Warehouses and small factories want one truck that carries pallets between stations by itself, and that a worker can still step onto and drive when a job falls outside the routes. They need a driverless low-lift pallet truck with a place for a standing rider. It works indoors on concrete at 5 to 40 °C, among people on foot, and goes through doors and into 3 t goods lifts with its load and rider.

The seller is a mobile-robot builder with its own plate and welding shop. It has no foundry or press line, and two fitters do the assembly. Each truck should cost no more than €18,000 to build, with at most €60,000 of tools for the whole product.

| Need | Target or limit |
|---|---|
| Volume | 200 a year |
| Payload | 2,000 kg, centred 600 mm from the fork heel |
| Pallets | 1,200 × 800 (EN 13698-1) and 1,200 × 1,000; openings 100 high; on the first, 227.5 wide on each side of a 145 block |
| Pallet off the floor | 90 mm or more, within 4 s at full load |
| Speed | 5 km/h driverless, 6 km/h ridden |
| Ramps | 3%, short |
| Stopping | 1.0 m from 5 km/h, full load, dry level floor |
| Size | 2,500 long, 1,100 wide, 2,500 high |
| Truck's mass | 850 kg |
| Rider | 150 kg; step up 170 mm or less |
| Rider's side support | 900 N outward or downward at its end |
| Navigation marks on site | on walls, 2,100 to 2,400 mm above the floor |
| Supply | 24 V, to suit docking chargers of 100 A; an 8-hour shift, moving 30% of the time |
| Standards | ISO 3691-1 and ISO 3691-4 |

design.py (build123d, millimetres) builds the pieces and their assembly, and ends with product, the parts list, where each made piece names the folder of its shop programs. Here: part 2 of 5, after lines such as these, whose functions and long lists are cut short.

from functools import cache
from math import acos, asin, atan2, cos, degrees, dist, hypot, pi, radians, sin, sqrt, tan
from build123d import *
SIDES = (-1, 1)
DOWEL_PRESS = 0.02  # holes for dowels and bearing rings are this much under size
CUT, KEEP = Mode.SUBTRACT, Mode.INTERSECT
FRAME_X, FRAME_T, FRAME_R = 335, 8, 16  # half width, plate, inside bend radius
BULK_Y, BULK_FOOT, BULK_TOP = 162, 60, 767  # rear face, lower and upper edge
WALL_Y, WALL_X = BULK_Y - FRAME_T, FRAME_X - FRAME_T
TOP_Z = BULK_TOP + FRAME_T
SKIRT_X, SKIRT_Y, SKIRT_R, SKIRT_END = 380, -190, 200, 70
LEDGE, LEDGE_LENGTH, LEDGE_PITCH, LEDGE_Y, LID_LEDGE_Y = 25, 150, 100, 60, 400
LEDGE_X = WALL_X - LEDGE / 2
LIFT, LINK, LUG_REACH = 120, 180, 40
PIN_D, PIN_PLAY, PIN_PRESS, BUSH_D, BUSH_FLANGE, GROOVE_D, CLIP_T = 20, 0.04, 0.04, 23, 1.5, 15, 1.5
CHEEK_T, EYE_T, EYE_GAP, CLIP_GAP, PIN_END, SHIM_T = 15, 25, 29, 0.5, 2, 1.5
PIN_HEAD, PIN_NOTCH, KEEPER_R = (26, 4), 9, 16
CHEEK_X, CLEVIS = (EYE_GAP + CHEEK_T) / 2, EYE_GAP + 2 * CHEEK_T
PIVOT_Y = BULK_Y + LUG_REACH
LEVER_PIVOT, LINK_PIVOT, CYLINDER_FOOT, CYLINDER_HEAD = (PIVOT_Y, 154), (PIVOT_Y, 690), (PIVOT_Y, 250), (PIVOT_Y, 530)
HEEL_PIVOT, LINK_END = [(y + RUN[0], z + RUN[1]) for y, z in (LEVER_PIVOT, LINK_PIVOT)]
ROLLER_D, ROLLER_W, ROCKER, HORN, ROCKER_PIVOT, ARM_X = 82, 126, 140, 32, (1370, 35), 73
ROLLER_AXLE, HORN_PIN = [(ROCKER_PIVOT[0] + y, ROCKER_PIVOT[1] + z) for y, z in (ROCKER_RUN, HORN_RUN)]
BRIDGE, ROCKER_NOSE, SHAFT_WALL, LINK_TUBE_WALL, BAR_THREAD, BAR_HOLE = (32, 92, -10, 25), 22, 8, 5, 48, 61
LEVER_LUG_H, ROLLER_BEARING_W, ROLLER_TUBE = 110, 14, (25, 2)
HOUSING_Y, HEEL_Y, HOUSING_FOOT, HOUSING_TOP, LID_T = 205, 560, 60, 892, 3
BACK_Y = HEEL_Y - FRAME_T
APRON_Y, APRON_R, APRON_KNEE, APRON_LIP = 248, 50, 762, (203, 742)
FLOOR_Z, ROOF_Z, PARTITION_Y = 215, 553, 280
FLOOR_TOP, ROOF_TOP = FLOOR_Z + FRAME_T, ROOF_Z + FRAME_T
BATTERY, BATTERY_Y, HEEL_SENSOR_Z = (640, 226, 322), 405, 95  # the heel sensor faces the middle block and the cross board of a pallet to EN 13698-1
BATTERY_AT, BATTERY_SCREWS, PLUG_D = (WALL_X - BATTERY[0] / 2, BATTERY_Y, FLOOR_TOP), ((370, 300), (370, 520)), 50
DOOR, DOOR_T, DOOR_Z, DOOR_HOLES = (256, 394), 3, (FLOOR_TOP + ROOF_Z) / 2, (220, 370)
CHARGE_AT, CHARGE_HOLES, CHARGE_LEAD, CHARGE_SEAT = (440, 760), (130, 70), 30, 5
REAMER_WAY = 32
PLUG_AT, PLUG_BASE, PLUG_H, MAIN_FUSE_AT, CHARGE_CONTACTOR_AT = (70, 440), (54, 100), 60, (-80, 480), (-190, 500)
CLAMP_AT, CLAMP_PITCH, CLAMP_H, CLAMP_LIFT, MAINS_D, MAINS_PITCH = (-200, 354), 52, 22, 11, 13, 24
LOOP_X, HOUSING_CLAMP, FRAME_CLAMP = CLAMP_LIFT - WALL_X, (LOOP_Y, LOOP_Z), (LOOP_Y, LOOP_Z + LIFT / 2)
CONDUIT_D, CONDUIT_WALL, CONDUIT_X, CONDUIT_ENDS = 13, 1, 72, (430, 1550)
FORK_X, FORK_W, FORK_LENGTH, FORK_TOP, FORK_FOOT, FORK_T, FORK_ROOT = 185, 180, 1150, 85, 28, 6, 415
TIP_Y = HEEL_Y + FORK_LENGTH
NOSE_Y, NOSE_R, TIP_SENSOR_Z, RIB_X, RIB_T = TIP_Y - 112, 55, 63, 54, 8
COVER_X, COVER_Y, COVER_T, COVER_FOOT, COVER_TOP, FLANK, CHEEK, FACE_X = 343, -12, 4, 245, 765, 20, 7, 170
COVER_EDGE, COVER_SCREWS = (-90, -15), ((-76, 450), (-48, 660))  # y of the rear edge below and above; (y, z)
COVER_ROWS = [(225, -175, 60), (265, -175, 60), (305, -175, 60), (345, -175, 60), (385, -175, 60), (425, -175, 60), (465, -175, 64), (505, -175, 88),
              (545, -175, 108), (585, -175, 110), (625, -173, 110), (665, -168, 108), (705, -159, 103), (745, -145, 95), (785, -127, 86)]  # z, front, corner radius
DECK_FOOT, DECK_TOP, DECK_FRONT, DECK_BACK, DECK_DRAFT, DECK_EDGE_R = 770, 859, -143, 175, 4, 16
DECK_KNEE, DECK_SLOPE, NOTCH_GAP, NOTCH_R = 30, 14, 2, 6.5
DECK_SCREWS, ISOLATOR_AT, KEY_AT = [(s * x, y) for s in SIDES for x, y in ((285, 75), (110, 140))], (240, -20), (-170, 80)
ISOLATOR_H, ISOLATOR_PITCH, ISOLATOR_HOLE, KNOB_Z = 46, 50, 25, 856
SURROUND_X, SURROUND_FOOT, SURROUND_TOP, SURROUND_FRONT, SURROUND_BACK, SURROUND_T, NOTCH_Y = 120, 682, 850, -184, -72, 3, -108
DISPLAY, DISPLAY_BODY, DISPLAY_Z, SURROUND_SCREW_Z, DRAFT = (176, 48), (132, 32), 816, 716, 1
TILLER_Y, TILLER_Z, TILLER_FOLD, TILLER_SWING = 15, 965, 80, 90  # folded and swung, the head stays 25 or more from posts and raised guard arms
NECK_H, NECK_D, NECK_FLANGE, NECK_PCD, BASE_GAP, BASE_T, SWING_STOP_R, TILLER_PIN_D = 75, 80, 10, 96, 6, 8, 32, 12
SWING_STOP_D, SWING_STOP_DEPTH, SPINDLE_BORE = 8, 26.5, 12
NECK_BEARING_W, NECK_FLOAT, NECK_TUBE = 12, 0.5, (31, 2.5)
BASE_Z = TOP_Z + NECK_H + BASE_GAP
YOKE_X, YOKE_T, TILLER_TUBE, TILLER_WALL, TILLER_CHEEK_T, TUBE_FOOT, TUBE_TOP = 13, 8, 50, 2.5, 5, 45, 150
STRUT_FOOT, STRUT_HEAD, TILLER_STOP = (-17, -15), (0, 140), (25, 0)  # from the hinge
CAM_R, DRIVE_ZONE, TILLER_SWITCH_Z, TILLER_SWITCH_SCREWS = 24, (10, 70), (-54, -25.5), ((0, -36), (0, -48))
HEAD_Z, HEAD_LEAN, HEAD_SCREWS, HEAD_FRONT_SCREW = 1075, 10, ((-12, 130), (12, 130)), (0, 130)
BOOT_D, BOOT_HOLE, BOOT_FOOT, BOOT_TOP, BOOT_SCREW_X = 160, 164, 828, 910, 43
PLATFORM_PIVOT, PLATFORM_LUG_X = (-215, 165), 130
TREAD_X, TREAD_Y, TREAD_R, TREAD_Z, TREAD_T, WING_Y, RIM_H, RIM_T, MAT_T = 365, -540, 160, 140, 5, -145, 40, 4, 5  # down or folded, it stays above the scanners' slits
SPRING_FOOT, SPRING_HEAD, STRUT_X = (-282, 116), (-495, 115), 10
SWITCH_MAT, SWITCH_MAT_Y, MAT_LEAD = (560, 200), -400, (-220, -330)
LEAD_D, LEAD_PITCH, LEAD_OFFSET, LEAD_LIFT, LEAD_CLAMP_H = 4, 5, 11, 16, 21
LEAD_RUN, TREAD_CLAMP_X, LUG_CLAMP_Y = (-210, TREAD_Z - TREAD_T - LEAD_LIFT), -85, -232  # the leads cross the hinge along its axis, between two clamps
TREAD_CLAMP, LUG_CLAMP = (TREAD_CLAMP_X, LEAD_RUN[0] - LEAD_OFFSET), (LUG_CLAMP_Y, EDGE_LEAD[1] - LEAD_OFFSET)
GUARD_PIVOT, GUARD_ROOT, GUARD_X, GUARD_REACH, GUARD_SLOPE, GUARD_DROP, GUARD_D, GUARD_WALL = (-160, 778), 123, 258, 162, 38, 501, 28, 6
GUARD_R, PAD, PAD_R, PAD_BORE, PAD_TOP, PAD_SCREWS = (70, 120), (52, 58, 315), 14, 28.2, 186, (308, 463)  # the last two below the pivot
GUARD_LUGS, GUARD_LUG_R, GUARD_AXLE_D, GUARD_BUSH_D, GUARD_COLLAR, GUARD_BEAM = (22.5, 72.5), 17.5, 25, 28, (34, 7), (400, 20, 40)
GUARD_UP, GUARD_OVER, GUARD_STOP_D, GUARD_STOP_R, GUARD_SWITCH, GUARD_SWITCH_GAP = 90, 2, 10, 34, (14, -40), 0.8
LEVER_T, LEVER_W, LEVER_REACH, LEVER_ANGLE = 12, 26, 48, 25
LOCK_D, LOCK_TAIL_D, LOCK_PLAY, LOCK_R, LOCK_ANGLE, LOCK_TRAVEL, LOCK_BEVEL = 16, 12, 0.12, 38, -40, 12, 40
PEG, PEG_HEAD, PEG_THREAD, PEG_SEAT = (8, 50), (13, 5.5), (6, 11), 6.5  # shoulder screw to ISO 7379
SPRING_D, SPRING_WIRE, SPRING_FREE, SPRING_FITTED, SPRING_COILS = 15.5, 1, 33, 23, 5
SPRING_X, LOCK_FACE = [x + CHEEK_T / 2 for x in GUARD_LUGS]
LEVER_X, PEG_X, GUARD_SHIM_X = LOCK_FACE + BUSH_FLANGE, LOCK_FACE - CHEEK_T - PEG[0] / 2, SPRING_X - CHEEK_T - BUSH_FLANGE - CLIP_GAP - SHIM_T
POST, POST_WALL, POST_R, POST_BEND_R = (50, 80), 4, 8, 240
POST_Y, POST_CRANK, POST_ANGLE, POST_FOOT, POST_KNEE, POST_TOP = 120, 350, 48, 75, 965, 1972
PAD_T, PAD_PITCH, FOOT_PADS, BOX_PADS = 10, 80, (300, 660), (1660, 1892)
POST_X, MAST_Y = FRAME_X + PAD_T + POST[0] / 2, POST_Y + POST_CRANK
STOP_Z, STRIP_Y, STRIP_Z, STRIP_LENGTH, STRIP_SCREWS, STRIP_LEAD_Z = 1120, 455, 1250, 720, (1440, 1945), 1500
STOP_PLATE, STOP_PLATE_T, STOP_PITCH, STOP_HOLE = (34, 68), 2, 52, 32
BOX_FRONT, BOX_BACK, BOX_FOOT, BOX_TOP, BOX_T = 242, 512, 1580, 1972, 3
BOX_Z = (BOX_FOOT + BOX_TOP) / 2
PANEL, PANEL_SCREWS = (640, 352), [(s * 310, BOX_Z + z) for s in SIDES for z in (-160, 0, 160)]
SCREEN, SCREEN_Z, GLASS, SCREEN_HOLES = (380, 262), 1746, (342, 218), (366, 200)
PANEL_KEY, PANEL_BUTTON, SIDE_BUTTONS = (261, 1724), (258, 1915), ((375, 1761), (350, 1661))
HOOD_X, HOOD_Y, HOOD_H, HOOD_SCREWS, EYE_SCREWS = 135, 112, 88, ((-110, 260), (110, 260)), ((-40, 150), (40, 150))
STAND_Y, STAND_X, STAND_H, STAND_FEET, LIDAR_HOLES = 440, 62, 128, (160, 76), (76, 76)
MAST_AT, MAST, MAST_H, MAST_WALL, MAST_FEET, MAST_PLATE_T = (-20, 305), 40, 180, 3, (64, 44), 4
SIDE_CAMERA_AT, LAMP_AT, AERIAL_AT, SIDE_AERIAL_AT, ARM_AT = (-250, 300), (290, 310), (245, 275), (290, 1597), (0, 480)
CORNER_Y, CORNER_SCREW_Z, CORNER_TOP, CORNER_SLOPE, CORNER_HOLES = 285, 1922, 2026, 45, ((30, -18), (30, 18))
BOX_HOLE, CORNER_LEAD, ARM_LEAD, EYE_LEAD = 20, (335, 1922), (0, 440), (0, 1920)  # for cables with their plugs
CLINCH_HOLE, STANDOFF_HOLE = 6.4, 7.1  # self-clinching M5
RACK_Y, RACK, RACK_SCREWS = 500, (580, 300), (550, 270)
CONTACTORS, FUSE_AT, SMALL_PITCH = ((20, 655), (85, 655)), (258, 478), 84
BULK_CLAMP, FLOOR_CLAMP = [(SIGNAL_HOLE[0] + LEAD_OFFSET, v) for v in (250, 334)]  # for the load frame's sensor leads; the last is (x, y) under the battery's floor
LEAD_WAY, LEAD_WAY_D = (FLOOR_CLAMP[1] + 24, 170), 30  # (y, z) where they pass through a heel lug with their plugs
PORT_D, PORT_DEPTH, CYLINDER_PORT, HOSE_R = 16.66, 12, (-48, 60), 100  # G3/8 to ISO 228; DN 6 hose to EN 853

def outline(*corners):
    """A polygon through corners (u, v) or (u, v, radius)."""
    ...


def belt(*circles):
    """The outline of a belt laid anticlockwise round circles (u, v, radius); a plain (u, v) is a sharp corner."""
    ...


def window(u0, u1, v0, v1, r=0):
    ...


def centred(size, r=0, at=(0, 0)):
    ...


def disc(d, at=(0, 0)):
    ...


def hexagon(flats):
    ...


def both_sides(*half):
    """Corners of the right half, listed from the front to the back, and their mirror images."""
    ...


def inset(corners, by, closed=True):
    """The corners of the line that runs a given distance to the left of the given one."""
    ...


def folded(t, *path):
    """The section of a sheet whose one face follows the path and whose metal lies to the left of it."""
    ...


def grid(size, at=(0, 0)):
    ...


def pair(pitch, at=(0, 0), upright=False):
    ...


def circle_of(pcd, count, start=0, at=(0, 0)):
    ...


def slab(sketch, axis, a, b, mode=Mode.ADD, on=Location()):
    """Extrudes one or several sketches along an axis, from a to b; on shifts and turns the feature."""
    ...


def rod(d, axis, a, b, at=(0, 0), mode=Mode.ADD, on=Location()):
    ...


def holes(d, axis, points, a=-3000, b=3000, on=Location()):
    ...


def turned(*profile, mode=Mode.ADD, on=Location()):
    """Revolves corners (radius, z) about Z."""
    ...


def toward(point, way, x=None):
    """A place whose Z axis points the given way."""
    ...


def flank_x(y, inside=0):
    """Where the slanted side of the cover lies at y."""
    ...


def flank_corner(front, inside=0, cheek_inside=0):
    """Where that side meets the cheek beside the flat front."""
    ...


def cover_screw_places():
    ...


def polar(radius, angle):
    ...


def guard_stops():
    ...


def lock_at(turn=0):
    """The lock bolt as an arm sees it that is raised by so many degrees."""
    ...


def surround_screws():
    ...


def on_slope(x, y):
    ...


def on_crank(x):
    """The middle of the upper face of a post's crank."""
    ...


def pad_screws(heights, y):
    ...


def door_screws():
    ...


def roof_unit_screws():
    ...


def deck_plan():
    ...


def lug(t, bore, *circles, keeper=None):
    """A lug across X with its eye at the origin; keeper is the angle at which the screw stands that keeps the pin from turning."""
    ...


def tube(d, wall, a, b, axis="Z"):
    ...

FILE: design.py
def make_rocker_bridge():
    """With the forks raised the bar's thrust twists each half with 1.2 kN m."""
    with BuildPart() as p:
        slab(centred((BRIDGE[1] - BRIDGE[0], BRIDGE[3] - BRIDGE[2])), "X", CHEEK_T / 2 - ARM_X, ARM_X - CHEEK_T / 2)
    return p.part


def grooved_pin(d, length, grooves, groove_d, width, head=None):
    """Runs from z = 0 to -length; a groove starts at each depth given."""
    r = (d - PIN_PLAY) / 2
    with BuildPart() as p:
        top = [(r, 0), (head[0] / 2, 0), (head[0] / 2, head[1] - 0.5), (head[0] / 2 - 0.5, head[1]), (0, head[1])] if head else [(r, -0.8), (r - 0.8, 0), (0, 0)]
        turned((0, -length), (r - 0.8, -length), (r, 0.8 - length), *top)
        for z in grooves:
            turned((groove_d / 2, -z - width), (d, -z - width), (d, -z), (groove_d / 2, -z), mode=CUT)
    return p.part


def turned_pin():
    return grooved_pin(PIN_D, CLEVIS + PIN_END + 6, [CLEVIS + PIN_END], GROOVE_D, CLIP_T + 0.1, PIN_HEAD)


def make_linkage_pin():
    """A slip fit that comes out by hand; the notch in its head lies round a keeper screw."""
    with BuildPart() as p:
        add(turned_pin())
        holes(PIN_NOTCH, "Z", [(KEEPER_R, 0)])
    return p.part


def make_rocker_pin():
    """Its outer end is a press fit in the fork's side, so that the bush turns on it."""
    rib = FORK_W / 2 - RIB_X
    with BuildPart() as p:
        add(grooved_pin(PIN_D, rib + 10, [rib - RIB_T / 2 - CLIP_T - 0.1 - CLIP_GAP, rib + RIB_T / 2 + CLIP_GAP], GROOVE_D, CLIP_T + 0.1))
        rod(PIN_D + PIN_PRESS, "Z", -FORK_T, 0)
    return p.part


def make_roller_axle():
    return grooved_pin(PIN_D + PIN_PLAY, 2 * ARM_X + CHEEK_T, [], 0, 0)


def make_roller_spacer():
    """Lies between the inner rings, so that no side load passes through both rows of balls."""
    return tube(*ROLLER_TUBE, 0, ROLLER_W - 2 * ROLLER_BEARING_W)


def make_load_roller():
    r, w, seat = ROLLER_D / 2, ROLLER_W / 2, (47 - DOWEL_PRESS) / 2  # bearing 6204
    shoulder = w - ROLLER_BEARING_W
    with BuildPart() as p:
        turned((seat, -w), (r, -w, 4), (r, w, 4), (seat, w), (seat, shoulder), (21, shoulder), (21, -shoulder), (seat, -shoulder))
    return p.part


def make_cylinder_barrel():
    with BuildPart() as p:
        slab(belt((0, 0, 22), (22, 36), (-22, 36)), "X", -EYE_T / 2, EYE_T / 2)
        turned((0, 32), (28, 32), (32.5, 38), (32.5, 220, 3), (20.03, 220), (20.03, 190), (25.03, 190), (25.03, 48), (0, 48))
        x, z = CYLINDER_PORT
        rod(24, "X", x, -28, (0, z))
        holes(PORT_D, "X", [(0, z)], x, x + PORT_DEPTH + 2)
        holes(PIN_D, "X", [(0, 0)])
    return p.part


def make_cylinder_rod():
    eye = CYLINDER_HEAD[1] - CYLINDER_FOOT[1]
    with BuildPart() as p:
        turned((0, 48), (25, 48), (25, 190 - LIFT), (20, 190 - LIFT), (20, 230), (0, 230))
        slab(belt((0, eye, 22), (-15, 229), (15, 229)), "X", -EYE_T / 2, EYE_T / 2)
        holes(PIN_D, "X", [(0, eye)])
    return p.part


def hose_end(hexagon_h, corner, way):
    """A G3/8 stud that stands on z = 0, a short tube and the ferrule that is crimped on the hose."""
    leg = toward((0, 0, corner), way)
    with BuildPart() as p:
        rod(PORT_D, "Z", -PORT_DEPTH, 0)
        slab(hexagon(22), "Z", 0, hexagon_h)
        rod(12, "Z", hexagon_h, corner)
        with Locations((0, 0, corner)):
            Sphere(8)
        turned((0, 0), (6, 0), (6, 14), (9, 16), (9, 48), (0, 48), on=leg)
    return p.part


def make_hose_elbow():
    return hose_end(18, PIVOT_Y - WALL_Y, (1, 0, 0))


def make_burst_valve():
    """Shuts the cylinder if the hose fails."""
    return hose_end(26, 40, (1, 0, 1))


# Load frame

def make_battery_housing():
    r = FRAME_R + FRAME_T
    with BuildPart() as p:
        slab(folded(FRAME_T, *both_sides((FRAME_X, HOUSING_Y), (FRAME_X, HEEL_Y, r))), "Z", HOUSING_FOOT, HOUSING_TOP)
        slab(outline((HOUSING_Y, HOUSING_FOOT), (HOUSING_Y + 45, HOUSING_FOOT), (HOUSING_Y, HOUSING_FOOT + 45)), "X", -400, 400, CUT)
        slab([window(s * FORK_X - FORK_W / 2 - 0.3, s * FORK_X + FORK_W / 2 + 0.3, 0, FORK_TOP) for s in SIDES], "Y", BACK_Y, HEEL_Y, CUT)
        edge, knee, foot = APRON_Y + LID_T + 1, APRON_KNEE - 6, APRON_LIP[1] - 6
        slab(outline((BULK_Y, foot), (HOUSING_Y, foot), (edge, knee, 8), (edge, HOUSING_TOP, APRON_R - LID_T), (BACK_Y, HOUSING_TOP), (BULK_Y, HOUSING_TOP + 50)), "X", -400, 400, CUT)
        slab(centred((BATTERY[1] + 6, ROOF_Z - FLOOR_TOP), 3, (BATTERY_Y, DOOR_Z)), "X", -FRAME_X, 0, CUT)  # the battery slides out to the left
        holes(6, "X", door_screws(), -FRAME_X, 0)
        holes(11, "X", BATTERY_SCREWS, 0, FRAME_X)
        holes(PLUG_D, "X", [LINK_END])
        holes(REAMER_WAY, "X", [HEEL_PIVOT, CYLINDER_HEAD])  # for the bar that reams these pivots in line after welding
        holes(18, "Y", [(0, HEEL_SENSOR_Z)], BACK_Y, HEEL_Y)
        holes(6, "X", grid(CHARGE_HOLES, CHARGE_AT), -FRAME_X, 0)
        holes(CHARGE_LEAD, "X", [CHARGE_AT], -FRAME_X, 0)
        holes(5, "X", pair(CLAMP_PITCH, HOUSING_CLAMP), -FRAME_X, 0)  # for the moving end of the battery cables' loop
    return p.part


def make_battery_floor():
    with BuildPart() as p:
        slab(outline(*both_sides((WALL_X, PARTITION_Y - 10), (WALL_X, BACK_Y, FRAME_R + 4))), "Z", 0, FRAME_T)
        holes(4, "Z", [FLOOR_CLAMP])
    return p.part


def make_battery_roof():
    """With floor, partition and rear wall it makes a closed box, and it carries the battery's fuses."""
    with BuildPart() as p:
        slab(outline(*both_sides((WALL_X, PARTITION_Y + FRAME_T), (WALL_X, BACK_Y, FRAME_R + 4))), "Z", 0, FRAME_T)
        slab(centred([v + 10 for v in PLUG_BASE], 8, PLUG_AT), "Z", 0, FRAME_T, CUT)
        holes(6, "Z", roof_unit_screws())
        holes(5, "Z", pair(CLAMP_PITCH, CLAMP_AT))
    return p.part


def make_partition():
    with BuildPart() as p:
        slab(window(-WALL_X, WALL_X, FLOOR_TOP, ROOF_TOP), "Y", 0, FRAME_T)
    return p.part


def make_battery_door():
    with BuildPart() as p:
        slab(centred(DOOR, 8, (BATTERY_Y, DOOR_Z)), "X", -DOOR_T, 0)
        holes(6.6, "X", door_screws())
    return p.part


def make_battery_lid():
    """Over the whole lift it stays 25 mm or more from deck, posts and tiller, the finger gap of ISO 13854."""
    top = HOUSING_TOP + LID_T
    with BuildPart() as p:
        slab(folded(LID_T, (HEEL_Y, top), (APRON_Y, top, APRON_R), (APRON_Y, APRON_KNEE, LID_T), APRON_LIP), "X", -FRAME_X, FRAME_X)
        slab(outline(*both_sides((FRAME_X, 0), (FRAME_X, HEEL_Y, FRAME_R + FRAME_T))), "Z", 0, top, KEEP)
        holes(11, "Z", grid((2 * LEDGE_X, LEDGE_PITCH), (0, LID_LEDGE_Y)))
    return p.part


def make_heel_lug():
    """Reaches under the battery's floor from the rear wall to the partition, which take the fork's moment between them."""
    y, z = HEEL_PIVOT
    with BuildPart() as p:
        add(lug(EYE_T, BUSH_D, (0, 0, 22), (FORK_ROOT - y, FORK_TOP - z), (BACK_Y - y, FORK_TOP - z), (BACK_Y - y, FLOOR_Z - z), (PARTITION_Y - y, FLOOR_Z - z)))
        holes(LEAD_WAY_D, "X", [(LEAD_WAY[0] - y, LEAD_WAY[1] - z)])
    return p.part


def make_link_lug():
    wall = BACK_Y - LINK_END[0]
    return lug(CHEEK_T, PIN_D, (0, 0, 24), (wall, -40), (wall, 40), keeper=0)


def make_head_rib():
    """Takes the moment of the cylinder's thrust into the battery's floor and roof."""
    wall, floor, roof = PARTITION_Y - CYLINDER_HEAD[0], FLOOR_TOP - CYLINDER_HEAD[1], ROOF_TOP - CYLINDER_HEAD[1]
    with BuildPart() as p:
        slab(outline((-28, 24, 20), (-28, -18, 16), (38, -44, 20), (38, -150, 100), (wall - 10, floor), (wall, floor), (wall, roof)), "X", -CHEEK_T / 2, CHEEK_T / 2)
        holes(PIN_D, "X", [(0, 0)])
        holes(5, "X", [(-KEEPER_R, 0)])
    return p.part


def nose_path():
    """The outside of the band round a fork's tip."""
    start, centre = (FORK_W / 2, NOSE_Y + 2.7), (0, TIP_Y - NOSE_R)
    lean = atan2(centre[1] - start[1], start[0]) + asin(NOSE_R / dist(start, centre))
    return [start, (0, start[1] + start[0] * tan(lean), NOSE_R), (-start[0], start[1])], lean


def make_fork():
    half, r = FORK_W / 2, FORK_T + 10
    path, _ = nose_path()
    inner = inset(path, FORK_T, closed=False)
    shoulder = inner[1][1] - (half - r) * (inner[1][1] - inner[0][1]) / inner[0][0]
    y, z = ROCKER_PIVOT
    with BuildPart() as p:
        slab(folded(FORK_T, *both_sides((half, FORK_FOOT), (half, FORK_TOP, r))), "Y", FORK_ROOT, NOSE_Y)
        slab(outline((half - r, NOSE_Y), (half - r, shoulder), inner[1], (r - half, shoulder), (r - half, NOSE_Y)), "Z", FORK_TOP - FORK_T, FORK_TOP)
        for s in SIDES:
            slab(belt((y, z, 19), (y + 70, FORK_FOOT), (y, 60), (y - 70, FORK_FOOT)), "X", *sorted((s * half, s * (half - FORK_T))))
        holes(PIN_D, "X", [ROCKER_PIVOT])
        slab([window(-41, 41, y - 70, y + 50, 10), centred((ROLLER_W + 4, 80), 8, (0, ROLLER_AXLE[0]))], "Z", 70, FORK_TOP, CUT)
    return p.part


def make_fork_nose():
    path, lean = nose_path()
    with BuildPart() as p:
        slab(folded(FORK_T, *path), "Z", FORK_FOOT, FORK_TOP)
        leg = dist(path[0], path[1][:2]) - NOSE_R * tan(lean)
        for s in SIDES:  # the lower edge rises toward the tip as a skid
            along = Pos(s * path[0][0], path[0][1]) * Rot(0, 0, s * (90 - degrees(lean)))
            slab(outline((0, 0), (0, FORK_FOOT), (leg, FORK_FOOT + 15), (leg, 0)), "X", -10, 10, CUT, along)
        slab(outline((0, TIP_Y - NOSE_R), *[(s * 200 * sin(lean), TIP_Y - NOSE_R + 200 * cos(lean)) for s in (1, -1)]), "Z", 0, FORK_FOOT + 15, CUT)
        holes(18, "Y", [(0, TIP_SENSOR_Z)])
    return p.part


def make_fork_stiffener():
    y, z = ROCKER_PIVOT
    root, top = FORK_ROOT - y, FORK_TOP - FORK_T - z
    return lug(RIB_T, PIN_D, (0, 0, 19), (19, top), (root, top), (root, FORK_FOOT - z), (-70, FORK_FOOT - z))


def make_heel_gusset():
    """Stands over a stiffener, and ties the fork to the rear wall and the battery's floor."""
    with BuildPart() as p:
        slab(outline((FORK_ROOT, FORK_TOP), (BACK_Y, FORK_TOP), (BACK_Y, FLOOR_Z), (FORK_ROOT, FLOOR_Z)), "X", -RIB_T / 2, RIB_T / 2)
    return p.part


def make_fork_conduit():
    """Carries the tip sensor's cable past bar and roller, and lets its M8 plug through."""
    return tube(CONDUIT_D, CONDUIT_WALL, *CONDUIT_ENDS, "Y")


def make_cable_clamp():
    """Takes the pull of the battery's three cables; its two halves are drawn as one."""
    with BuildPart() as p:
        slab(centred((CLAMP_PITCH + 14, 18), 2), "Z", 0, CLAMP_H)
        holes(MAINS_D, "Y", pair(MAINS_PITCH, (0, CLAMP_LIFT)))
        holes(5, "Y", [(0, CLAMP_LIFT)])
        holes(5.5, "Z", pair(CLAMP_PITCH))
    return p.part


def battery_threads():
    """For the bolts in its end and the screws of its plug, from the middle of its foot."""
    x0, y0, z0 = BATTERY_AT
    return [(y - y0, z - z0) for y, z in BATTERY_SCREWS], [(x - x0, y - y0) for x, y in pair(SMALL_PITCH, PLUG_AT, upright=True)]


def make_battery():
    """It slides on two plastic skids, drawn by the handle in its left end."""
    (w, d, h), (bolts, screws) = BATTERY, battery_threads()
    with BuildPart() as p:
        slab(centred((w, d), 8), "Z", 3, h)
        slab([centred((w - 40, 30), 8, at) for at in pair(d - 70, upright=True)], "Z", 0, 3)
        slab(outline((w / 2, 0), (w / 2, 14), (w / 2 - 14, 0)), "Y", -d, d, CUT)
        slab(centred((130, 80), 10, (0, h / 2)), "X", -w / 2, 45 - w / 2, CUT)
        rod(16, "Y", -65, 65, (10 - w / 2, h / 2))
        holes(10, "X", bolts, w / 2 - 22, w / 2)
        holes(6, "Z", screws, h - 12, h)
    return p.part


def make_charge_contacts():
    """Two pads, and between them the pilot by which the docked charger closes the contactor. The screws' heads lie 6 below the pads."""
    with BuildPart() as p:
        slab(centred((150, 90), 8), "Z", 0, 12)
        slab([centred((105, 8), 3), *[centred((105, 22), 4, at) for at in pair(52, upright=True)]], "Z", 12, 17)
        holes(CHARGE_LEAD + 6, "Z", [(0, 0)], 0, 4)
        holes(6.6, "Z", grid(CHARGE_HOLES))
        holes(11, "Z", grid(CHARGE_HOLES), CHARGE_SEAT, 12)  # DIN 974-1
    return p.part


def make_blanking_plug():
    r = PLUG_D / 2
    with BuildPart() as p:
        turned((0, 0), (r - 3, 0), (r - 3, -11), (r - 1, -11), (r + 0.6, -FRAME_T), (r, -FRAME_T), (r, 0), (r + 9, 0), (r + 8, 4, 2), (0, 4))
    return p.part


# Covers

@cache
def cover_body(wall=0):
    """The red cover as a solid, or the room inside it."""
    sections = []
    for k, (z, front, r) in enumerate(COVER_ROWS):
        below, above = COVER_ROWS[max(k - 1, 0)], COVER_ROWS[min(k + 1, len(COVER_ROWS) - 1)]
        deep = wall * hypot(1, (above[1] - below[1]) / (above[0] - below[0]))
        half = (FACE_X, front + deep, 200 - wall), (*flank_corner(front, wall, deep), r - wall), (flank_x(wall, wall), wall)
        sections.append(Pos(0, 0, z) * outline(*both_sides(*half)).outer_wire())
    return Solid.make_loft(sections)


def surround_outline(grow=0):
    return outline(*inset(both_sides((0.72 * SURROUND_X, SURROUND_FOOT, 62), (SURROUND_X, COVER_TOP, 80), (SURROUND_X, SURROUND_TOP, 24)), -grow))


def make_drive_cover():
    with BuildPart() as p:
        add(cover_body())
        add(cover_body(COVER_T), mode=CUT)
        slab(outline((-200, COVER_FOOT), (COVER_EDGE[0], COVER_FOOT), (COVER_EDGE[1], COVER_TOP), (-200, COVER_TOP)), "X", -400, 400, KEEP)
        slab(surround_outline(1), "Y", -200, -100, CUT)
        for place in cover_screw_places():
            rod(7, "Z", -10, 10, mode=CUT, on=place)
    return p.part


@cache
def deck_body(wall=0):
    """The deck as a solid, or the room inside it."""
    lean, below = tan(radians(DECK_DRAFT)), 20
    foot = inset(deck_plan(), wall / cos(radians(DECK_DRAFT)) - below * lean)
    nose = DECK_TOP - (DECK_KNEE + 200) * tan(radians(DECK_SLOPE))
    side = inset([(300, DECK_TOP), (DECK_KNEE, DECK_TOP, 150), (-200, nose)], wall, closed=False)
    with BuildPart() as p:
        loft([Pos(0, 0, DECK_FOOT - below) * outline(*foot), Pos(0, 0, DECK_FOOT - below + 130) * outline(*inset(foot, 130 * lean))], ruled=True)
        slab(outline(*side, (-200, 700), (300, 700)), "X", -400, 400, KEEP)
        tops = [f for f in p.faces() if f.normal_at().Z > 0.9]
        fillet([e for f in tops for e in f.edges() if sum(any(e.is_same(o) for o in g.edges()) for g in tops) == 1], DECK_EDGE_R - wall)
    return p.part

def make_deck():
    with BuildPart() as p:
        add(deck_body())
        add(deck_body(COVER_T), mode=CUT)
        slab(centred((800, 800)), "Z", 700, DECK_FOOT, CUT)
        slab(window(-SURROUND_X - NOTCH_GAP, SURROUND_X + NOTCH_GAP, -200, SURROUND_BACK + NOTCH_GAP, NOTCH_R), "Z", 700, 900, CUT)
        holes(BOOT_HOLE, "Z", [(0, TILLER_Y)])
        holes(7, "Z", DECK_SCREWS)
        holes(22.5, "Z", [KEY_AT])
        rod(ISOLATOR_HOLE, "Z", -10, 10, mode=CUT, on=on_slope(*ISOLATOR_AT))
    return p.part


def display_place():
    return Pos(0, SURROUND_FRONT + 12, DISPLAY_Z) * Rot(75, 0, 0)


@cache
def surround_body(wall=0):
    """The surround as a solid, or the room inside it."""
    lean, draft = tan(radians(15)), (SURROUND_BACK - SURROUND_FRONT) * tan(radians(DRAFT))
    side = inset([(SURROUND_FRONT + 12 + (900 - DISPLAY_Z) * lean, 900), (SURROUND_FRONT, DISPLAY_Z - 12 / lean, 60), (SURROUND_FRONT, 660)], wall, closed=False)
    with BuildPart() as p:
        loft([Pos(0, y, 0) * Plane.XZ.location * surround_outline(-inside) for y, inside in ((SURROUND_BACK, wall), (SURROUND_FRONT, wall + draft))], ruled=True)
        slab(outline(*side, (0, 660), (0, 900)), "X", -200, 200, KEEP)
        fronts = [f for f in p.faces() if f.normal_at().Y < -0.9]
        fillet([e for f in fronts for e in f.edges() if sum(any(e.is_same(o) for o in g.edges()) for g in fronts) == 1], 6 - wall)
    return p.part


def counterbore(depth):
    """Room for the head of an M5 screw in a moulding, with draft; its floor is at z = 0."""
    return (0, 0), (5.5, 0), (5.5 + depth * tan(radians(DRAFT)), depth), (0, depth)


def make_tiller_surround():
    """Carries the display and hides the pivots and locks of the guard arms."""
    (y, z), gap, foot = GUARD_PIVOT, GUARD_COLLAR[0] / 2 + 0.5, GUARD_PIVOT[0] - GUARD_LUG_R - SURROUND_FRONT
    with BuildPart() as p:
        add(surround_body())
        add(surround_body(SURROUND_T), mode=CUT)
        slab(outline((y - gap, z + gap, gap - 0.5), (0, z + gap + 3), (0, 600), (-125, 600), (-125, z - gap - 1), (y - gap, z - gap, gap - 0.5)), "X", -200, 200, CUT)
        for place in surround_screws():
            turned((0, 1), (8.2, 1), (8, SURROUND_T - foot), (0, SURROUND_T - foot), on=place)
            turned(*counterbore(10), mode=CUT, on=place)
            rod(5.5, "Z", -10, 0, mode=CUT, on=place)
        opening = [(-DISPLAY_BODY[0] / 2 - 0.2, -16.2, 2), (DISPLAY_BODY[0] / 2 + 0.2, -16.2, 2), (DISPLAY_BODY[0] / 2 + 0.2, 16.2, 2), (-DISPLAY_BODY[0] / 2 - 0.2, 16.2, 2)]
        loft([Pos(0, SURROUND_FRONT + deep, DISPLAY_Z - 0.4) * Plane.XZ.location * outline(*inset(opening, -grow)) for deep, grow in ((4, 0), (24, 0.3))], ruled=True, mode=CUT)
        r, peg_z = PEG_HEAD[0] / 2 + 0.5, z + lock_at()[1]
        for s in SIDES:  # slots for the locks' pegs
            slab(belt((s * PEG_X, peg_z, r), (s * (PEG_X - LOCK_TRAVEL - PEG[0] / 2 + r), peg_z, r)), "Y", SURROUND_FRONT, SURROUND_FRONT + SURROUND_T, CUT)
    return p.part


def make_display():
    half = DISPLAY_BODY[0] / 2
    with BuildPart() as p:
        slab(centred(DISPLAY, 6), "Z", 0, 4)
        slab(centred(DISPLAY_BODY, 3), "Z", -14, 0)
        for s in SIDES:  # spring catches
            slab(outline((s * (half - 1), -SURROUND_T - 0.05), (s * (half + 1), -SURROUND_T - 0.05), (s * (half - 1), -13)), "Y", -8, 8)
        slab(centred((124, 30), 2), "Z", 3, 4, CUT)
    return p.part


def make_display_glass():
    with BuildPart() as p:
        slab(centred((124, 30), 2), "Z", 3, 4)
    return p.part


# Tiller

def make_tiller_neck():
    """The upper bearing is pressed in against its shoulder; the lower one slides in its seat, clear of the shoulder."""
    r, seat, slip, w = NECK_D / 2, (47 - DOWEL_PRESS) / 2, 47.02 / 2, NECK_BEARING_W  # bearing 6005
    pin, floor = (SWING_STOP_D - DOWEL_PRESS) / 2, NECK_H - SWING_STOP_DEPTH - 2
    with BuildPart() as p:
        turned((slip + 0.5, 0), (57, 0), (57, NECK_FLANGE), (r, NECK_FLANGE), (r, NECK_H - 1), (r - 1, NECK_H), (seat + 0.5, NECK_H), (seat, NECK_H - 0.5), (seat, NECK_H - w), (21, NECK_H - w),
               (21, w + NECK_FLOAT), (slip, w + NECK_FLOAT), (slip, 0.5))
        holes(9, "Z", circle_of(NECK_PCD, 4, 45))
        turned((0, floor - 2.4), (pin, floor), (pin, NECK_H), (0, NECK_H), mode=CUT, on=Pos(0, SWING_STOP_R))
    return p.part


def make_neck_spacer():
    """Lies between the inner rings, so that the spindle's nut clamps them and not the balls."""
    return tube(*NECK_TUBE, 0, NECK_H - 2 * NECK_BEARING_W)


def make_tiller_spindle():
    """Hollow for the tiller's cables and their M8 plugs; origin on the upper bearing."""
    foot, r, bore = -NECK_H + 0.5, 12.5, SPINDLE_BORE / 2
    with BuildPart() as p:
        turned((bore, foot - 50), (7.5, foot - 50), (8, foot - 49.5), (8, foot - 18), (8.5, foot - 18), (10, foot - 16.5), (10, foot - 4), (8.2, foot - 4), (8.2, foot), (r - 0.5, foot),
               (r, foot + 0.5), (r, 0), (15.5, 0), (15.5, BASE_GAP), (10, BASE_GAP), (10, BASE_GAP + BASE_T - 3), (bore, BASE_GAP + BASE_T - 3))
    return p.part


def make_yoke_base():
    """The curved slot ends the swing."""
    with BuildPart() as p:
        rod(100, "Z", 0, BASE_T)
        with BuildSketch():
            SlotArc(Edge.make_circle(SWING_STOP_R, start_angle=90 - TILLER_SWING, end_angle=90 + TILLER_SWING), SWING_STOP_D + 0.6)
        extrude(amount=BASE_T, mode=CUT)
        holes(20.4, "Z", [(0, 0)])
        holes(5, "Z", circle_of(2 * BOOT_SCREW_X, 2, 20))
    return p.part


def make_yoke_plate():
    """The ledge and the horn end the tiller's travel."""
    foot, (stop, _), r = BASE_Z + BASE_T - TILLER_Z, TILLER_STOP, 4
    fold = radians(TILLER_FOLD)
    horn = lambda reach: (reach * cos(fold) - r * sin(fold), reach * sin(fold) + r * cos(fold))
    with BuildPart() as p:
        slab(outline((-30, foot), (32, foot), (32, -r, 2), (17, -r), (17, 14, 12), horn(17), (*horn(31), 2), (-14, 28, 6), (-30, 0, 10)), "X", -YOKE_T / 2, YOKE_T / 2)
        holes(TILLER_PIN_D, "X", [(0, 0)])
        holes(6 - DOWEL_PRESS, "X", [STRUT_FOOT])
        holes(3, "X", TILLER_SWITCH_SCREWS)
    return p.part


def make_tiller_cheek():
    """Its cam stands over the tiller switch only in the driving zone; upright or folded down, the truck brakes."""
    cam = disc(2 * CAM_R) & outline((0, 0), *[polar(2 * CAM_R, -90 - tilt) for tilt in reversed(DRIVE_ZONE)])
    with BuildPart() as p:
        slab(belt((0, 0, 19), (*TILLER_STOP, 10), (19, TUBE_FOOT - 5), (19, TUBE_FOOT + 40), (-19, TUBE_FOOT + 40)), "X", -TILLER_CHEEK_T / 2, TILLER_CHEEK_T / 2)
        slab(cam.face(), "X", -TILLER_CHEEK_T / 2, TILLER_CHEEK_T / 2)
        holes(TILLER_PIN_D, "X", [(0, 0)])
        holes(8 - DOWEL_PRESS, "X", [TILLER_STOP])
    return p.part


def make_tiller_switch():
    """Origin on the hinge's axis; it looks up at the cam."""
    with BuildPart() as p:
        slab(window(-6, 6, *TILLER_SWITCH_Z, 1), "X", 0, 6)
        holes(3.4, "X", TILLER_SWITCH_SCREWS)
    return p.part


def make_tiller_arm():
    inside = TILLER_TUBE - 2 * TILLER_WALL
    with BuildPart() as p:
        slab(centred((TILLER_TUBE, TILLER_TUBE), 2 * TILLER_WALL), "Z", TUBE_FOOT, TUBE_TOP)
        slab(centred((inside, inside), TILLER_WALL), "Z", TUBE_FOOT, TUBE_TOP, CUT)
        holes(6 - DOWEL_PRESS, "X", [STRUT_HEAD])
        holes(CLINCH_HOLE, "Y", HEAD_SCREWS, 0, 50)
        holes(CLINCH_HOLE, "Y", [HEAD_FRONT_SCREW], -50, 0)
    return p.part


def make_tiller_pin():
    grip = TILLER_TUBE - 2 * TILLER_WALL
    return grooved_pin(TILLER_PIN_D, grip + 4.5, [grip + CLIP_GAP], 9, 1.15, (18, 3))


def boot_skin():
    r, knee = BOOT_D / 2, 868
    return [(r, BOOT_FOOT), (r - (knee - BOOT_FOOT) * tan(radians(DRAFT)), knee, 12), (38, BOOT_TOP, 12), (0, BOOT_TOP)]


def boot_screws():
    return [Pos(x, y, BASE_Z + BASE_T + 4) for x, y in circle_of(2 * BOOT_SCREW_X, 2, 20)]


def make_tiller_boot():
    opening = [(-24, -46, 4), (24, -46, 4), (24, 42, 4), (-24, 42, 4)]
    inner = inset(boot_skin(), SURROUND_T, closed=False)
    with BuildPart() as room:
        turned((inner[0][0], BOOT_FOOT), *inner[1:], (0, BOOT_FOOT))
        for place in boot_screws():
            turned((0, -4), (8, -4), (8.8, 46), (0, 46), mode=CUT, on=place)
    with BuildPart() as p:
        turned(*boot_skin(), (0, BOOT_FOOT))
        add(room.part, mode=CUT)
        for place in boot_screws():
            turned(*counterbore(45), mode=CUT, on=place)
            rod(5.5, "Z", -4, 0, mode=CUT, on=place)
        loft([Pos(0, 0, z) * outline(*inset(opening, -grow)) for z, grow in ((BOOT_TOP - 25, 0.5), (BOOT_TOP, 0))], ruled=True, mode=CUT)
    return p.part


def head_place():
    return Pos(0, TILLER_Y, HEAD_Z) * Rot(HEAD_LEAN, 0, 0)


def make_tiller_head():
    rows = [(0, 74, 68), (18, 124, 72), (48, 164, 72), (90, 168, 66), (128, 160, 60), (148, 104, 58), (162, 94, 58)]  # z, width, depth
    loop = [(86, 170), (172, 132), (192, 92), (178, 44), (112, 28), (50, 22)]
    upright = head_place().inverse() * Pos(0, TILLER_Y, TILLER_Z)
    with BuildPart() as p:
        loft([Pos(0, -3, z) * centred((w, d), 18) for z, w, d in rows], ruled=True)
        slab(centred((94, 58), 18, (0, -3)), "Z", 162, 190)
        for s in SIDES:
            path = Wire.make_polygon([(s * x, 0, z) for x, z in loop], close=False)
            path = path.fillet_2d(38, [v for v in path.vertices() if abs(v.X) > 100])
            sweep(Face(Wire.make_circle(16, Plane(origin=path @ 0, z_dir=path % 0))), path)
            rod(18, "X", *sorted((s * 40, s * 92)), (0, 170))
        slab(centred((TILLER_TUBE + 0.4, TILLER_TUBE + 0.4), 4), "Z", 0, TUBE_TOP, CUT, upright)
        holes(16, "Z", [(0, 12)], TUBE_TOP, TUBE_TOP + 25, upright)
        holes(5.5, "Y", HEAD_SCREWS, 0, 60, upright)
        holes(10, "Y", HEAD_SCREWS, 28, 60, upright)
        holes(5.5, "Y", [HEAD_FRONT_SCREW], -60, 0, upright)
        holes(10, "Y", [HEAD_FRONT_SCREW], -60, -28, upright)
        slab(window(-53, 53, 22, 138, 16), "Y", -60, -31, CUT)
    return p.part


def make_tiller_keypad():
    with BuildPart() as p:
        slab(window(-53, 53, 22, 138, 16), "Y", -44, -31)
        fillet(p.faces().sort_by(Axis.Y)[0].edges(), 5)
        slab(window(-21, 21, 72, 116, 4), "Y", -44, -42, CUT)
        slab(window(-16, 16, 0, 37, 12), "Y", -44, -31, CUT)  # round the head's front screw
        slab([centred((20, 14), 4, (x, 48)) for x in (-28, 0, 28)], "Y", -46, -43)
    return p.part


def make_belly_button():
    with BuildPart() as p:
        slab(outline((-44, 163, 4), (-32, 163), (-32, 190), (32, 190, 4), (30, 248, 24), (-46, 248, 26)), "X", -47, 47)
        fillet([e for f in p.faces().filter_by(Plane.YZ) for e in f.edges()], 3)
    return p.part


def make_throttle_wing():
    with BuildPart() as p:
        slab(belt((0, 0, 21), (-34, 10, 5), (-30, -14, 5)), "X", -12.5, 12.5)
        holes(18, "X", [(0, 0)])
    return p.part


def make_angle_sensor():
    with BuildPart() as p:
        turned((12.05, -33), (34, -33), (34, 0), (22, 0), (22, -12), (12.05, -12), (12.05, -17), (20.05, -17), (20.05, -28), (12.05, -28))
        slab([window(30, 54, -8, 8, 4), window(-54, -30, -8, 8, 4)], "Z", -4, 0)
        holes(5.5, "Z", pair(NECK_PCD))
    return p.part


def make_angle_rotor():
    with BuildPart() as p:
        turned((8, -41), (12, -41), (12, -27.9), (20, -27.9), (20, -17.1), (12, -17.1), (12, -12), (8, -12))
        holes(4, "X", [(0, -37)], 0, 12)
    return p.part


def gas_spring_tube(d, rod_d, eye, bore, length):
    """Origin in its eye."""
    with BuildPart() as p:
        rod(bore + 8, "X", -eye / 2, eye / 2)
        turned((0, bore / 2 + 2), (d / 2 - 3, bore / 2 + 2), (d / 2, bore / 2 + 8), (d / 2, length), (rod_d / 2 + 0.03, length), (rod_d / 2 + 0.03, 16), (0, 16))
        holes(bore + 0.06, "X", [(0, 0)])
    return p.part


def gas_spring_rod(rod_d, eye, bore, length):
    with BuildPart() as p:
        rod(bore + 8, "X", -eye / 2, eye / 2)
        rod(rod_d, "Z", 0, length)
        holes(bore + 0.06, "X", [(0, 0)])
    return p.part


# Platform and guard arms

def tread_plan():
    return [(-TREAD_X, WING_Y), (-TREAD_X, TREAD_Y, TREAD_R), (TREAD_X, TREAD_Y, TREAD_R), (TREAD_X, WING_Y)]


def skirt_room(gap):
    return window(-SKIRT_X - gap, SKIRT_X + gap, SKIRT_Y - gap, 400, SKIRT_R + gap)


def make_tread_plate():
    with BuildPart() as p:
        slab(outline(*tread_plan()), "Z", -TREAD_T, 0)
        slab(skirt_room(8), "Z", -TREAD_T, 0, CUT)
        slab([window(x - CHEEK_T / 2 - 0.2, x + CHEEK_T / 2 + 0.2, PLATFORM_PIVOT[0] - 21, 0) for s in SIDES for x, _ in pair(2 * CHEEK_X, (s * PLATFORM_LUG_X, 0))], "Z", -TREAD_T, 0, CUT)
        holes(16, "Z", [MAT_LEAD])
        holes(4, "Z", [TREAD_CLAMP])
    return p.part


def make_tread_mat():
    with BuildPart() as p:
        slab(outline(*inset(tread_plan(), 4)), "Z", 0, MAT_T)
        slab(skirt_room(12), "Z", 0, MAT_T, CUT)
        slab([centred((CLEVIS + 16, 160), 8, (s * PLATFORM_LUG_X, PLATFORM_PIVOT[0] + 10)) for s in SIDES], "Z", 0, MAT_T, CUT)
        slab(centred([v + 1 for v in SWITCH_MAT], 20, (0, SWITCH_MAT_Y)), "Z", 0, MAT_T, CUT)
    return p.part


def make_switch_mat():
    """Tells whether a rider stands on the platform; it lies flush in the tread, with a sleeve for its lead below."""
    with BuildPart() as p:
        slab(centred(SWITCH_MAT, 20, (0, SWITCH_MAT_Y)), "Z", 0, MAT_T)
        rod(12, "Z", -TREAD_T - 4, 0, MAT_LEAD)
    return p.part


def make_platform_rim():
    with BuildPart() as p:
        slab(folded(RIM_T, *tread_plan()), "Z", -RIM_H, 0)
        holes(10, "X", [(LEAD_RUN[0], -25)], -400, 0)
    return p.part


def make_bumper_edge():
    plan = inset(tread_plan(), -16, closed=False)
    with BuildPart() as p:
        slab(folded(16, *plan), "Z", 2 - RIM_H, -13)
        fillet([e for e in p.edges() if abs(e.tangent_at().Z) < 0.5 and (abs(e.center().X) > TREAD_X + 15 or e.center().Y < TREAD_Y - 15 or (e.geom_type == GeomType.CIRCLE and e.radius > TREAD_R + 1))], 9)
    return p.part


def make_platform_rib():
    """Its tail bears on the skirt; the leads of mat and safety edge pass under its eye."""
    y, z = PLATFORM_PIVOT
    under = TREAD_Z - TREAD_T - z
    with BuildPart() as p:
        add(lug(CHEEK_T, PIN_D, (0, 0, 21), (-21, under), (TREAD_Y + 40 - y, under), (TREAD_Y + 40 - y, under - 15), (-90, under - RIM_H), (SKIRT_Y - y, under - RIM_H), (SKIRT_Y - y, under - 18), (21, under), keeper=-90))
        holes(12, "X", [(LEAD_RUN[0] - y, LEAD_RUN[1] - z)])
    return p.part


def make_tread_lug():
    top = TREAD_Z - TREAD_T - SPRING_HEAD[1]
    return lug(FRAME_T, 8, (0, 0, 13), (30, top), (-30, top))


def make_lead_clamp(count=2):
    """Holds sensor leads side by side; origin under its screw; its two halves are drawn as one."""
    with BuildPart() as p:
        slab(window(-6, LEAD_OFFSET + count * LEAD_PITCH / 2 + 3, -6, 6, 2), "Z", 0, LEAD_CLAMP_H)
        holes(LEAD_D, "Y", [(LEAD_OFFSET + LEAD_PITCH * (k - (count - 1) / 2), LEAD_LIFT) for k in range(count)])
        holes(4.5, "Z", [(0, 0)])
    return p.part


def guard_lug_outline(*foot):
    """It sits on the top plate's front edge; foot gives its lower front corners."""
    edge, seat, r = NOTCH_Y - GUARD_PIVOT[0], TOP_Z - GUARD_PIVOT[1], GUARD_LUG_R
    return outline(*foot, (edge, -54, 3), (edge, seat), (80, seat), (80, 16, 3), (10, 46, 6), (3, r, 3), (-r, r, r - 0.5))


def make_guard_lug():
    """The inner lug of each arm guides the tails of axle and lock bolt."""
    with BuildPart() as p:
        slab(guard_lug_outline((-GUARD_LUG_R, -54, 3)), "X", -CHEEK_T / 2, CHEEK_T / 2)
        holes(BUSH_D, "X", [(0, 0)])
        holes(LOCK_TAIL_D, "X", [lock_at()])
    return p.part


def make_lock_lug():
    """The outer lug of each arm takes the lock bolt, the stops, the switch and a screw of the surround."""
    r, screw = GUARD_LUG_R, SURROUND_SCREW_Z - GUARD_PIVOT[1]
    with BuildPart() as p:
        slab(guard_lug_outline((-r, screw - 8, 3), (8, screw - 8, 10)), "X", -CHEEK_T / 2, CHEEK_T / 2)
        holes(GUARD_BUSH_D, "X", [(0, 0)])
        holes(LOCK_D, "X", [lock_at()])
        holes(GUARD_STOP_D - DOWEL_PRESS, "X", guard_stops())
        holes(8, "X", [GUARD_SWITCH])
        turned((0, -18.3), (2.1, -17), (2.1, -12), (2.5, -12), (2.5, 0), (0, 0), mode=CUT, on=toward((0, -r, screw), (0, -1, 0)))
    return p.part


def make_guard_beam():
    """Ties the four lugs together under the top plate, and carries their moment past its notch."""
    length, w, h = GUARD_BEAM
    with BuildPart() as p:
        slab(centred((w, h)), "X", -length / 2, length / 2)
    return p.part


def make_guard_lever():
    """Welded to the axle. The raised arm rests on the lock bolt with the notch in this lever's flank, 2 degrees short of its stop."""
    with BuildPart() as p:
        rod(2 * GUARD_LUG_R, "X", -LEVER_T / 2, LEVER_T / 2)
        slab(window(0, LEVER_REACH, -LEVER_W / 2, LEVER_W / 2, 2), "X", -LEVER_T / 2, LEVER_T / 2, on=Rot(LEVER_ANGLE, 0, 0))
        holes(GUARD_AXLE_D + 0.2, "X", [(0, 0)])
        holes(LOCK_D + 0.4, "X", [lock_at(GUARD_UP)])
    return p.part


def make_guard_axle():
    """Clip groove, two journals, the lever's shoulder, collar and the plug for the tube; Z is the distance from the truck's middle.
    900 N on the end of the raised pad (ISO 3691-1) gives 280 MPa downward and 310 outward."""
    tail, r, neck, collar, plug = (PIN_D - PIN_PLAY) / 2, (GUARD_AXLE_D - PIN_PLAY) / 2, GUARD_D / 2, GUARD_COLLAR[0] / 2, GUARD_D / 2 - GUARD_WALL - 0.1
    groove, tip, shoulder, seat, end = GUARD_SHIM_X - CLIP_T - 0.1, GUARD_SHIM_X - 6, LEVER_X + LEVER_T, GUARD_ROOT - GUARD_COLLAR[1], GUARD_ROOT + 20
    with BuildPart() as p:
        turned((0, tip), (tail - 0.8, tip), (tail, tip + 0.8), (tail, SPRING_X + 4), (r, SPRING_X + 12), (r, shoulder), (neck, shoulder), (neck, seat), (collar, seat), (collar, GUARD_ROOT),
               (plug, GUARD_ROOT), (plug, end - 1), (plug - 1, end), (0, end))
        turned((GROOVE_D / 2, groove), (r, groove), (r, GUARD_SHIM_X), (GROOVE_D / 2, GUARD_SHIM_X), mode=CUT)
    return p.part


def turned_bolt():
    r, tail, tip, shoulder, nose = (LOCK_D - LOCK_PLAY) / 2, (LOCK_TAIL_D - LOCK_PLAY) / 2, SPRING_X - CHEEK_T, SPRING_X + SPRING_FITTED, LOCK_FACE + LOCK_TRAVEL
    with BuildPart() as p:
        turned((0, tip), (tail - 0.8, tip), (tail, tip + 0.8), (tail, shoulder), (r - 0.3, shoulder), (r, shoulder + 0.3), (r, nose), (0, nose))
    return p.part


def make_lock_bolt():
    """The rising arm's lever wipes it back by the bevel, and it springs out behind the lever; a thumb on its peg slides it back, against 15 N of spring.
    The peg goes in from either side, for a left or a right bolt. Z is the distance from the truck's middle."""
    r, run = LOCK_D / 2, LOCK_D * tan(radians(LOCK_BEVEL))
    with BuildPart() as p:
        add(turned_bolt())
        slab(outline((r, LOCK_FACE), (r, LOCK_FACE + run), (-r, LOCK_FACE + run)), "X", -r, r, CUT)
        holes(PEG_THREAD[0], "X", [(0, PEG_X)])
        for s in SIDES:
            holes(PEG[0] + 0.5, "X", [(0, PEG_X)], *sorted((s * PEG_SEAT, s * r)))
    return p.part


def make_guard_spring():
    return tube(SPRING_D, SPRING_WIRE, 0, SPRING_FITTED)


def guard_path(side):
    """Origin on the pivot's axis, in the truck's middle."""
    x = side * GUARD_X
    return [(side * GUARD_ROOT, 0, 0), (x, 0, 0), (x, -GUARD_REACH, -GUARD_REACH * tan(radians(GUARD_SLOPE))), (x, -GUARD_REACH, -GUARD_DROP)]


def guard_tube(side):
    with BuildPart() as p:
        with BuildLine() as path:
            FilletPolyline(*guard_path(side), radius=GUARD_R)
        with BuildSketch(Plane.YZ.offset(side * GUARD_ROOT)):
            Circle(GUARD_D / 2)
            Circle(GUARD_D / 2 - GUARD_WALL, mode=CUT)
        sweep(path=path.line)
        holes(5, "X", [(-GUARD_REACH, -z) for z in PAD_SCREWS], side * GUARD_X - GUARD_D, side * GUARD_X + GUARD_D)
    return p.part


def make_left_guard_tube():
    return guard_tube(-1)


def make_right_guard_tube():
    return guard_tube(1)


def make_tube_plug(d, wall):
    """Its three thin ribs are 2.4% over the tube's bore, and bend back as it goes in."""
    r, core, rib = d / 2, d / 2 - wall - 1.5, 1.024 * (d / 2 - wall)
    ribs = [corner for z in (-10, -7, -4) for corner in ((core, z), (rib, z + 0.4), (rib, z + 0.8), (core, z + 0.8))]
    with BuildPart() as p:
        turned((0, 0), (core - 1.2, 0), (core - 1.2, -12), (core, -12), *ribs, (core, 0), (r, 0), (r, 1.6, 1), (0, 1.6))
    return p.part


def make_guard_pad():
    with BuildPart() as p:
        slab(centred(PAD[:2], PAD_R), "Z", -PAD[2], 0)
        holes(PAD_BORE, "Z", [(0, 0)])
        holes(5.5, "X", [(0, PAD_TOP - z) for z in PAD_SCREWS], 0, 50)
    return p.part


# Gantry

def post_path():
    return [(POST_Y, POST_FOOT), (POST_Y, POST_KNEE), (MAST_Y, POST_KNEE + POST_CRANK / tan(radians(POST_ANGLE))), (MAST_Y, POST_TOP)]


def post_holes(side):
    """Diameter, mouth and whether it is tapped: room for the screws' tips, cable ways, the light strip's screws, and the opening and screws for the stop button's plate."""
    inner, outer = [lambda y, z, way=way: toward((way * POST[0] / 2, y, z), (way, 0, 0)) for way in (-side, side)]
    return [*[(12, inner(*at), False) for at in pad_screws(FOOT_PADS, POST_Y) + pad_screws(BOX_PADS, MAST_Y)], (24, inner(POST_Y, FOOT_PADS[1]), False), (24, inner(MAST_Y, BOX_PADS[0]), False),
            *[(4, outer(STRIP_Y, z), True) for z in STRIP_SCREWS], (10, outer(STRIP_Y, STRIP_LEAD_Z), False), (STOP_HOLE, on_crank(0), False),
            *[(4, on_crank(0) * Pos(*at), True) for at in pair(STOP_PITCH, upright=True)]]


def post(side):
    with BuildPart() as p:
        with BuildLine(Plane.YZ) as path:
            FilletPolyline(*post_path(), radius=POST_BEND_R)
        with BuildSketch(Plane.XY.offset(POST_FOOT)), Locations((0, POST_Y)):
            RectangleRounded(*POST, POST_R)
            RectangleRounded(POST[0] - 2 * POST_WALL, POST[1] - 2 * POST_WALL, POST_R - POST_WALL, mode=CUT)
        sweep(path=path.line)
        for d, place, _ in post_holes(side):
            rod(d, "Z", -10, 5, mode=CUT, on=place)
    return p.part


def make_left_post():
    return post(-1)


def make_right_post():
    return post(1)


def make_post_pad():
    with BuildPart() as p:
        slab(centred((50, PAD_PITCH + 40), 6), "X", -PAD_T / 2, PAD_T / 2)
        holes(10, "X", pair(PAD_PITCH, upright=True))
        holes(25, "X", [(0, 0)])
    return p.part


def make_stop_plate():
    """The button is nutted to it and plugged in before it goes on the post."""
    with BuildPart() as p:
        slab(centred(STOP_PLATE, 5), "Z", 0, STOP_PLATE_T)
        holes(22.5, "Z", [(0, 0)])
        holes(4.5, "Z", pair(STOP_PITCH, upright=True))
    return p.part


def make_post_cap():
    inside = [v - 2 * POST_WALL for v in POST]
    with BuildPart() as p:
        slab(centred(POST, POST_R), "Z", 0, 5)
        fillet(p.faces().sort_by(Axis.Z)[-1].edges(), 3)
        slab(centred(inside, POST_R - POST_WALL), "Z", -14, 0)
        slab(centred([v - 5 for v in inside], 2), "Z", -14, 0, CUT)
    return p.part


def make_light_strip():
    screws = [(0, z - STRIP_Z) for z in STRIP_SCREWS]
    with BuildPart() as p:
        slab(outline((-17, 0), (17, 0), (17, 22, 10), (-17, 22, 10)), "Y", 0, STRIP_LENGTH)
        holes(4.5, "Z", screws)
        holes(9, "Z", screws, 5, 30)
    return p.part


def mast_feet():
    return grid(MAST_FEET, MAST_AT)


def roof_screws():
    return [*HOOD_SCREWS, *grid(STAND_FEET, (0, STAND_Y)), *pair(50, SIDE_CAMERA_AT, upright=True)]


def make_box_wrap():
    r, front = 2 * BOX_T, BOX_FRONT + BOX_T
    top, bottom, back = (BOX_TOP - BOX_T, BOX_TOP), (BOX_FOOT, BOX_FOOT + BOX_T), (BOX_BACK - BOX_T, BOX_BACK)
    with BuildPart() as p:
        slab(folded(BOX_T, (front, BOX_FOOT), (BOX_BACK, BOX_FOOT, r), (BOX_BACK, BOX_TOP, r), (front, BOX_TOP)), "X", BOX_T - FRAME_X, FRAME_X - BOX_T)
        holes(CLINCH_HOLE, "Z", roof_screws(), *top)
        holes(5.5, "Z", mast_feet(), *top)
        holes(24, "Z", [MAST_AT], *top)
        holes(16, "Z", [SIDE_CAMERA_AT], *top)
        holes(BOX_HOLE, "Z", [(0, STAND_Y)], *top)
        holes(22.5, "Z", [LAMP_AT], *top)
        holes(12.5, "Z", [AERIAL_AT], *top)
        holes(CLINCH_HOLE, "Z", pair(44, ARM_AT), *bottom)
        holes(BOX_HOLE, "Z", [ARM_LEAD], *bottom)
        holes(STANDOFF_HOLE, "Y", grid(RACK_SCREWS, (0, BOX_Z)), *back)
        slab([centred((60, 6), 2.9, (x, y)) for x in (-230, -150, 150, 230) for y in range(300, 420, 20)], "Z", *bottom, CUT)  # vents
        slab([centred((60, 6), 2.9, (x, z)) for x in (-160, -80, 0, 80, 160) for z in (1930, 1944)], "Y", *back, CUT)
    return p.part


def box_side(*more):
    with BuildPart() as p:
        slab(outline((BOX_FRONT + BOX_T, BOX_FOOT), (BOX_BACK, BOX_FOOT, 2 * BOX_T), (BOX_BACK, BOX_TOP, 2 * BOX_T), (BOX_FRONT + BOX_T, BOX_TOP)), "X", -BOX_T / 2, BOX_T / 2)
        holes(11, "X", pad_screws(BOX_PADS, MAST_Y))
        holes(25, "X", [(MAST_Y, BOX_PADS[0])])
        holes(CLINCH_HOLE, "X", pair(36, (CORNER_Y, CORNER_SCREW_Z)))
        holes(BOX_HOLE, "X", [CORNER_LEAD])
        for d, points in more:
            holes(d, "X", points)
    return p.part


def make_left_box_side():
    return box_side((12.5, [SIDE_AERIAL_AT]))


def make_right_box_side():
    return box_side((22.5, SIDE_BUTTONS))


def make_box_frame():
    with BuildPart() as p:
        slab(window(-FRAME_X, FRAME_X, BOX_FOOT, BOX_TOP, 2), "Y", 0, BOX_T)
        slab(centred((RACK[0] + 16, RACK[1] + 16), 8, (0, BOX_Z)), "Y", 0, BOX_T, CUT)
        holes(CLINCH_HOLE, "Y", PANEL_SCREWS)
    return p.part


def make_box_panel():
    with BuildPart() as p:
        slab(centred(PANEL, 8, (0, BOX_Z)), "Y", -BOX_T, 0)
        slab(centred((SCREEN[0] - 29, SCREEN[1] - 29), 4, (0, SCREEN_Z)), "Y", -BOX_T, 0, CUT)
        holes(5.5, "Y", PANEL_SCREWS)
        holes(4.5, "Y", grid(SCREEN_HOLES, (0, SCREEN_Z)))
        holes(22.5, "Y", [PANEL_KEY, PANEL_BUTTON])
        holes(BOX_HOLE, "Y", [EYE_LEAD])
    return p.part


def make_screen():
    with BuildPart() as p:
        slab(centred(SCREEN, 10), "Y", -10, 0)
        slab(centred((SCREEN[0] - 30, SCREEN[1] - 30), 4), "Y", 0, 42)
        slab(centred([v + 2.4 for v in GLASS], 4), "Y", -10, -8, CUT)
        holes(4, "Y", grid(SCREEN_HOLES), -8, 0)
    return p.part


def make_screen_glass():
    with BuildPart() as p:
        slab(centred(GLASS, 3), "Y", -9.5, -8)
    return p.part


def make_camera_hood():
    """Origin on the box's top."""
    t, r = BOX_T, 2 * BOX_T
    with BuildPart() as p:
        slab(folded(t, (HOOD_SCREWS[0][1] + 12, t), (HOOD_Y, t, r), (HOOD_Y, -HOOD_H)), "X", -HOOD_X, HOOD_X)
        slab(centred((130, 34), 6, (0, -40)), "Y", HOOD_Y, HOOD_Y + t, CUT)
        holes(5.5, "Z", HOOD_SCREWS + EYE_SCREWS)
    return p.part


def make_hood_cheek():
    front, back = HOOD_Y + BOX_T, BOX_FRONT - BOX_T - 2
    with BuildPart() as p:
        slab(outline((front, -HOOD_H), (back, 6 - HOOD_H, 3), (back, 0), (front, 0, 4)), "X", -BOX_T / 2, BOX_T / 2)
    return p.part
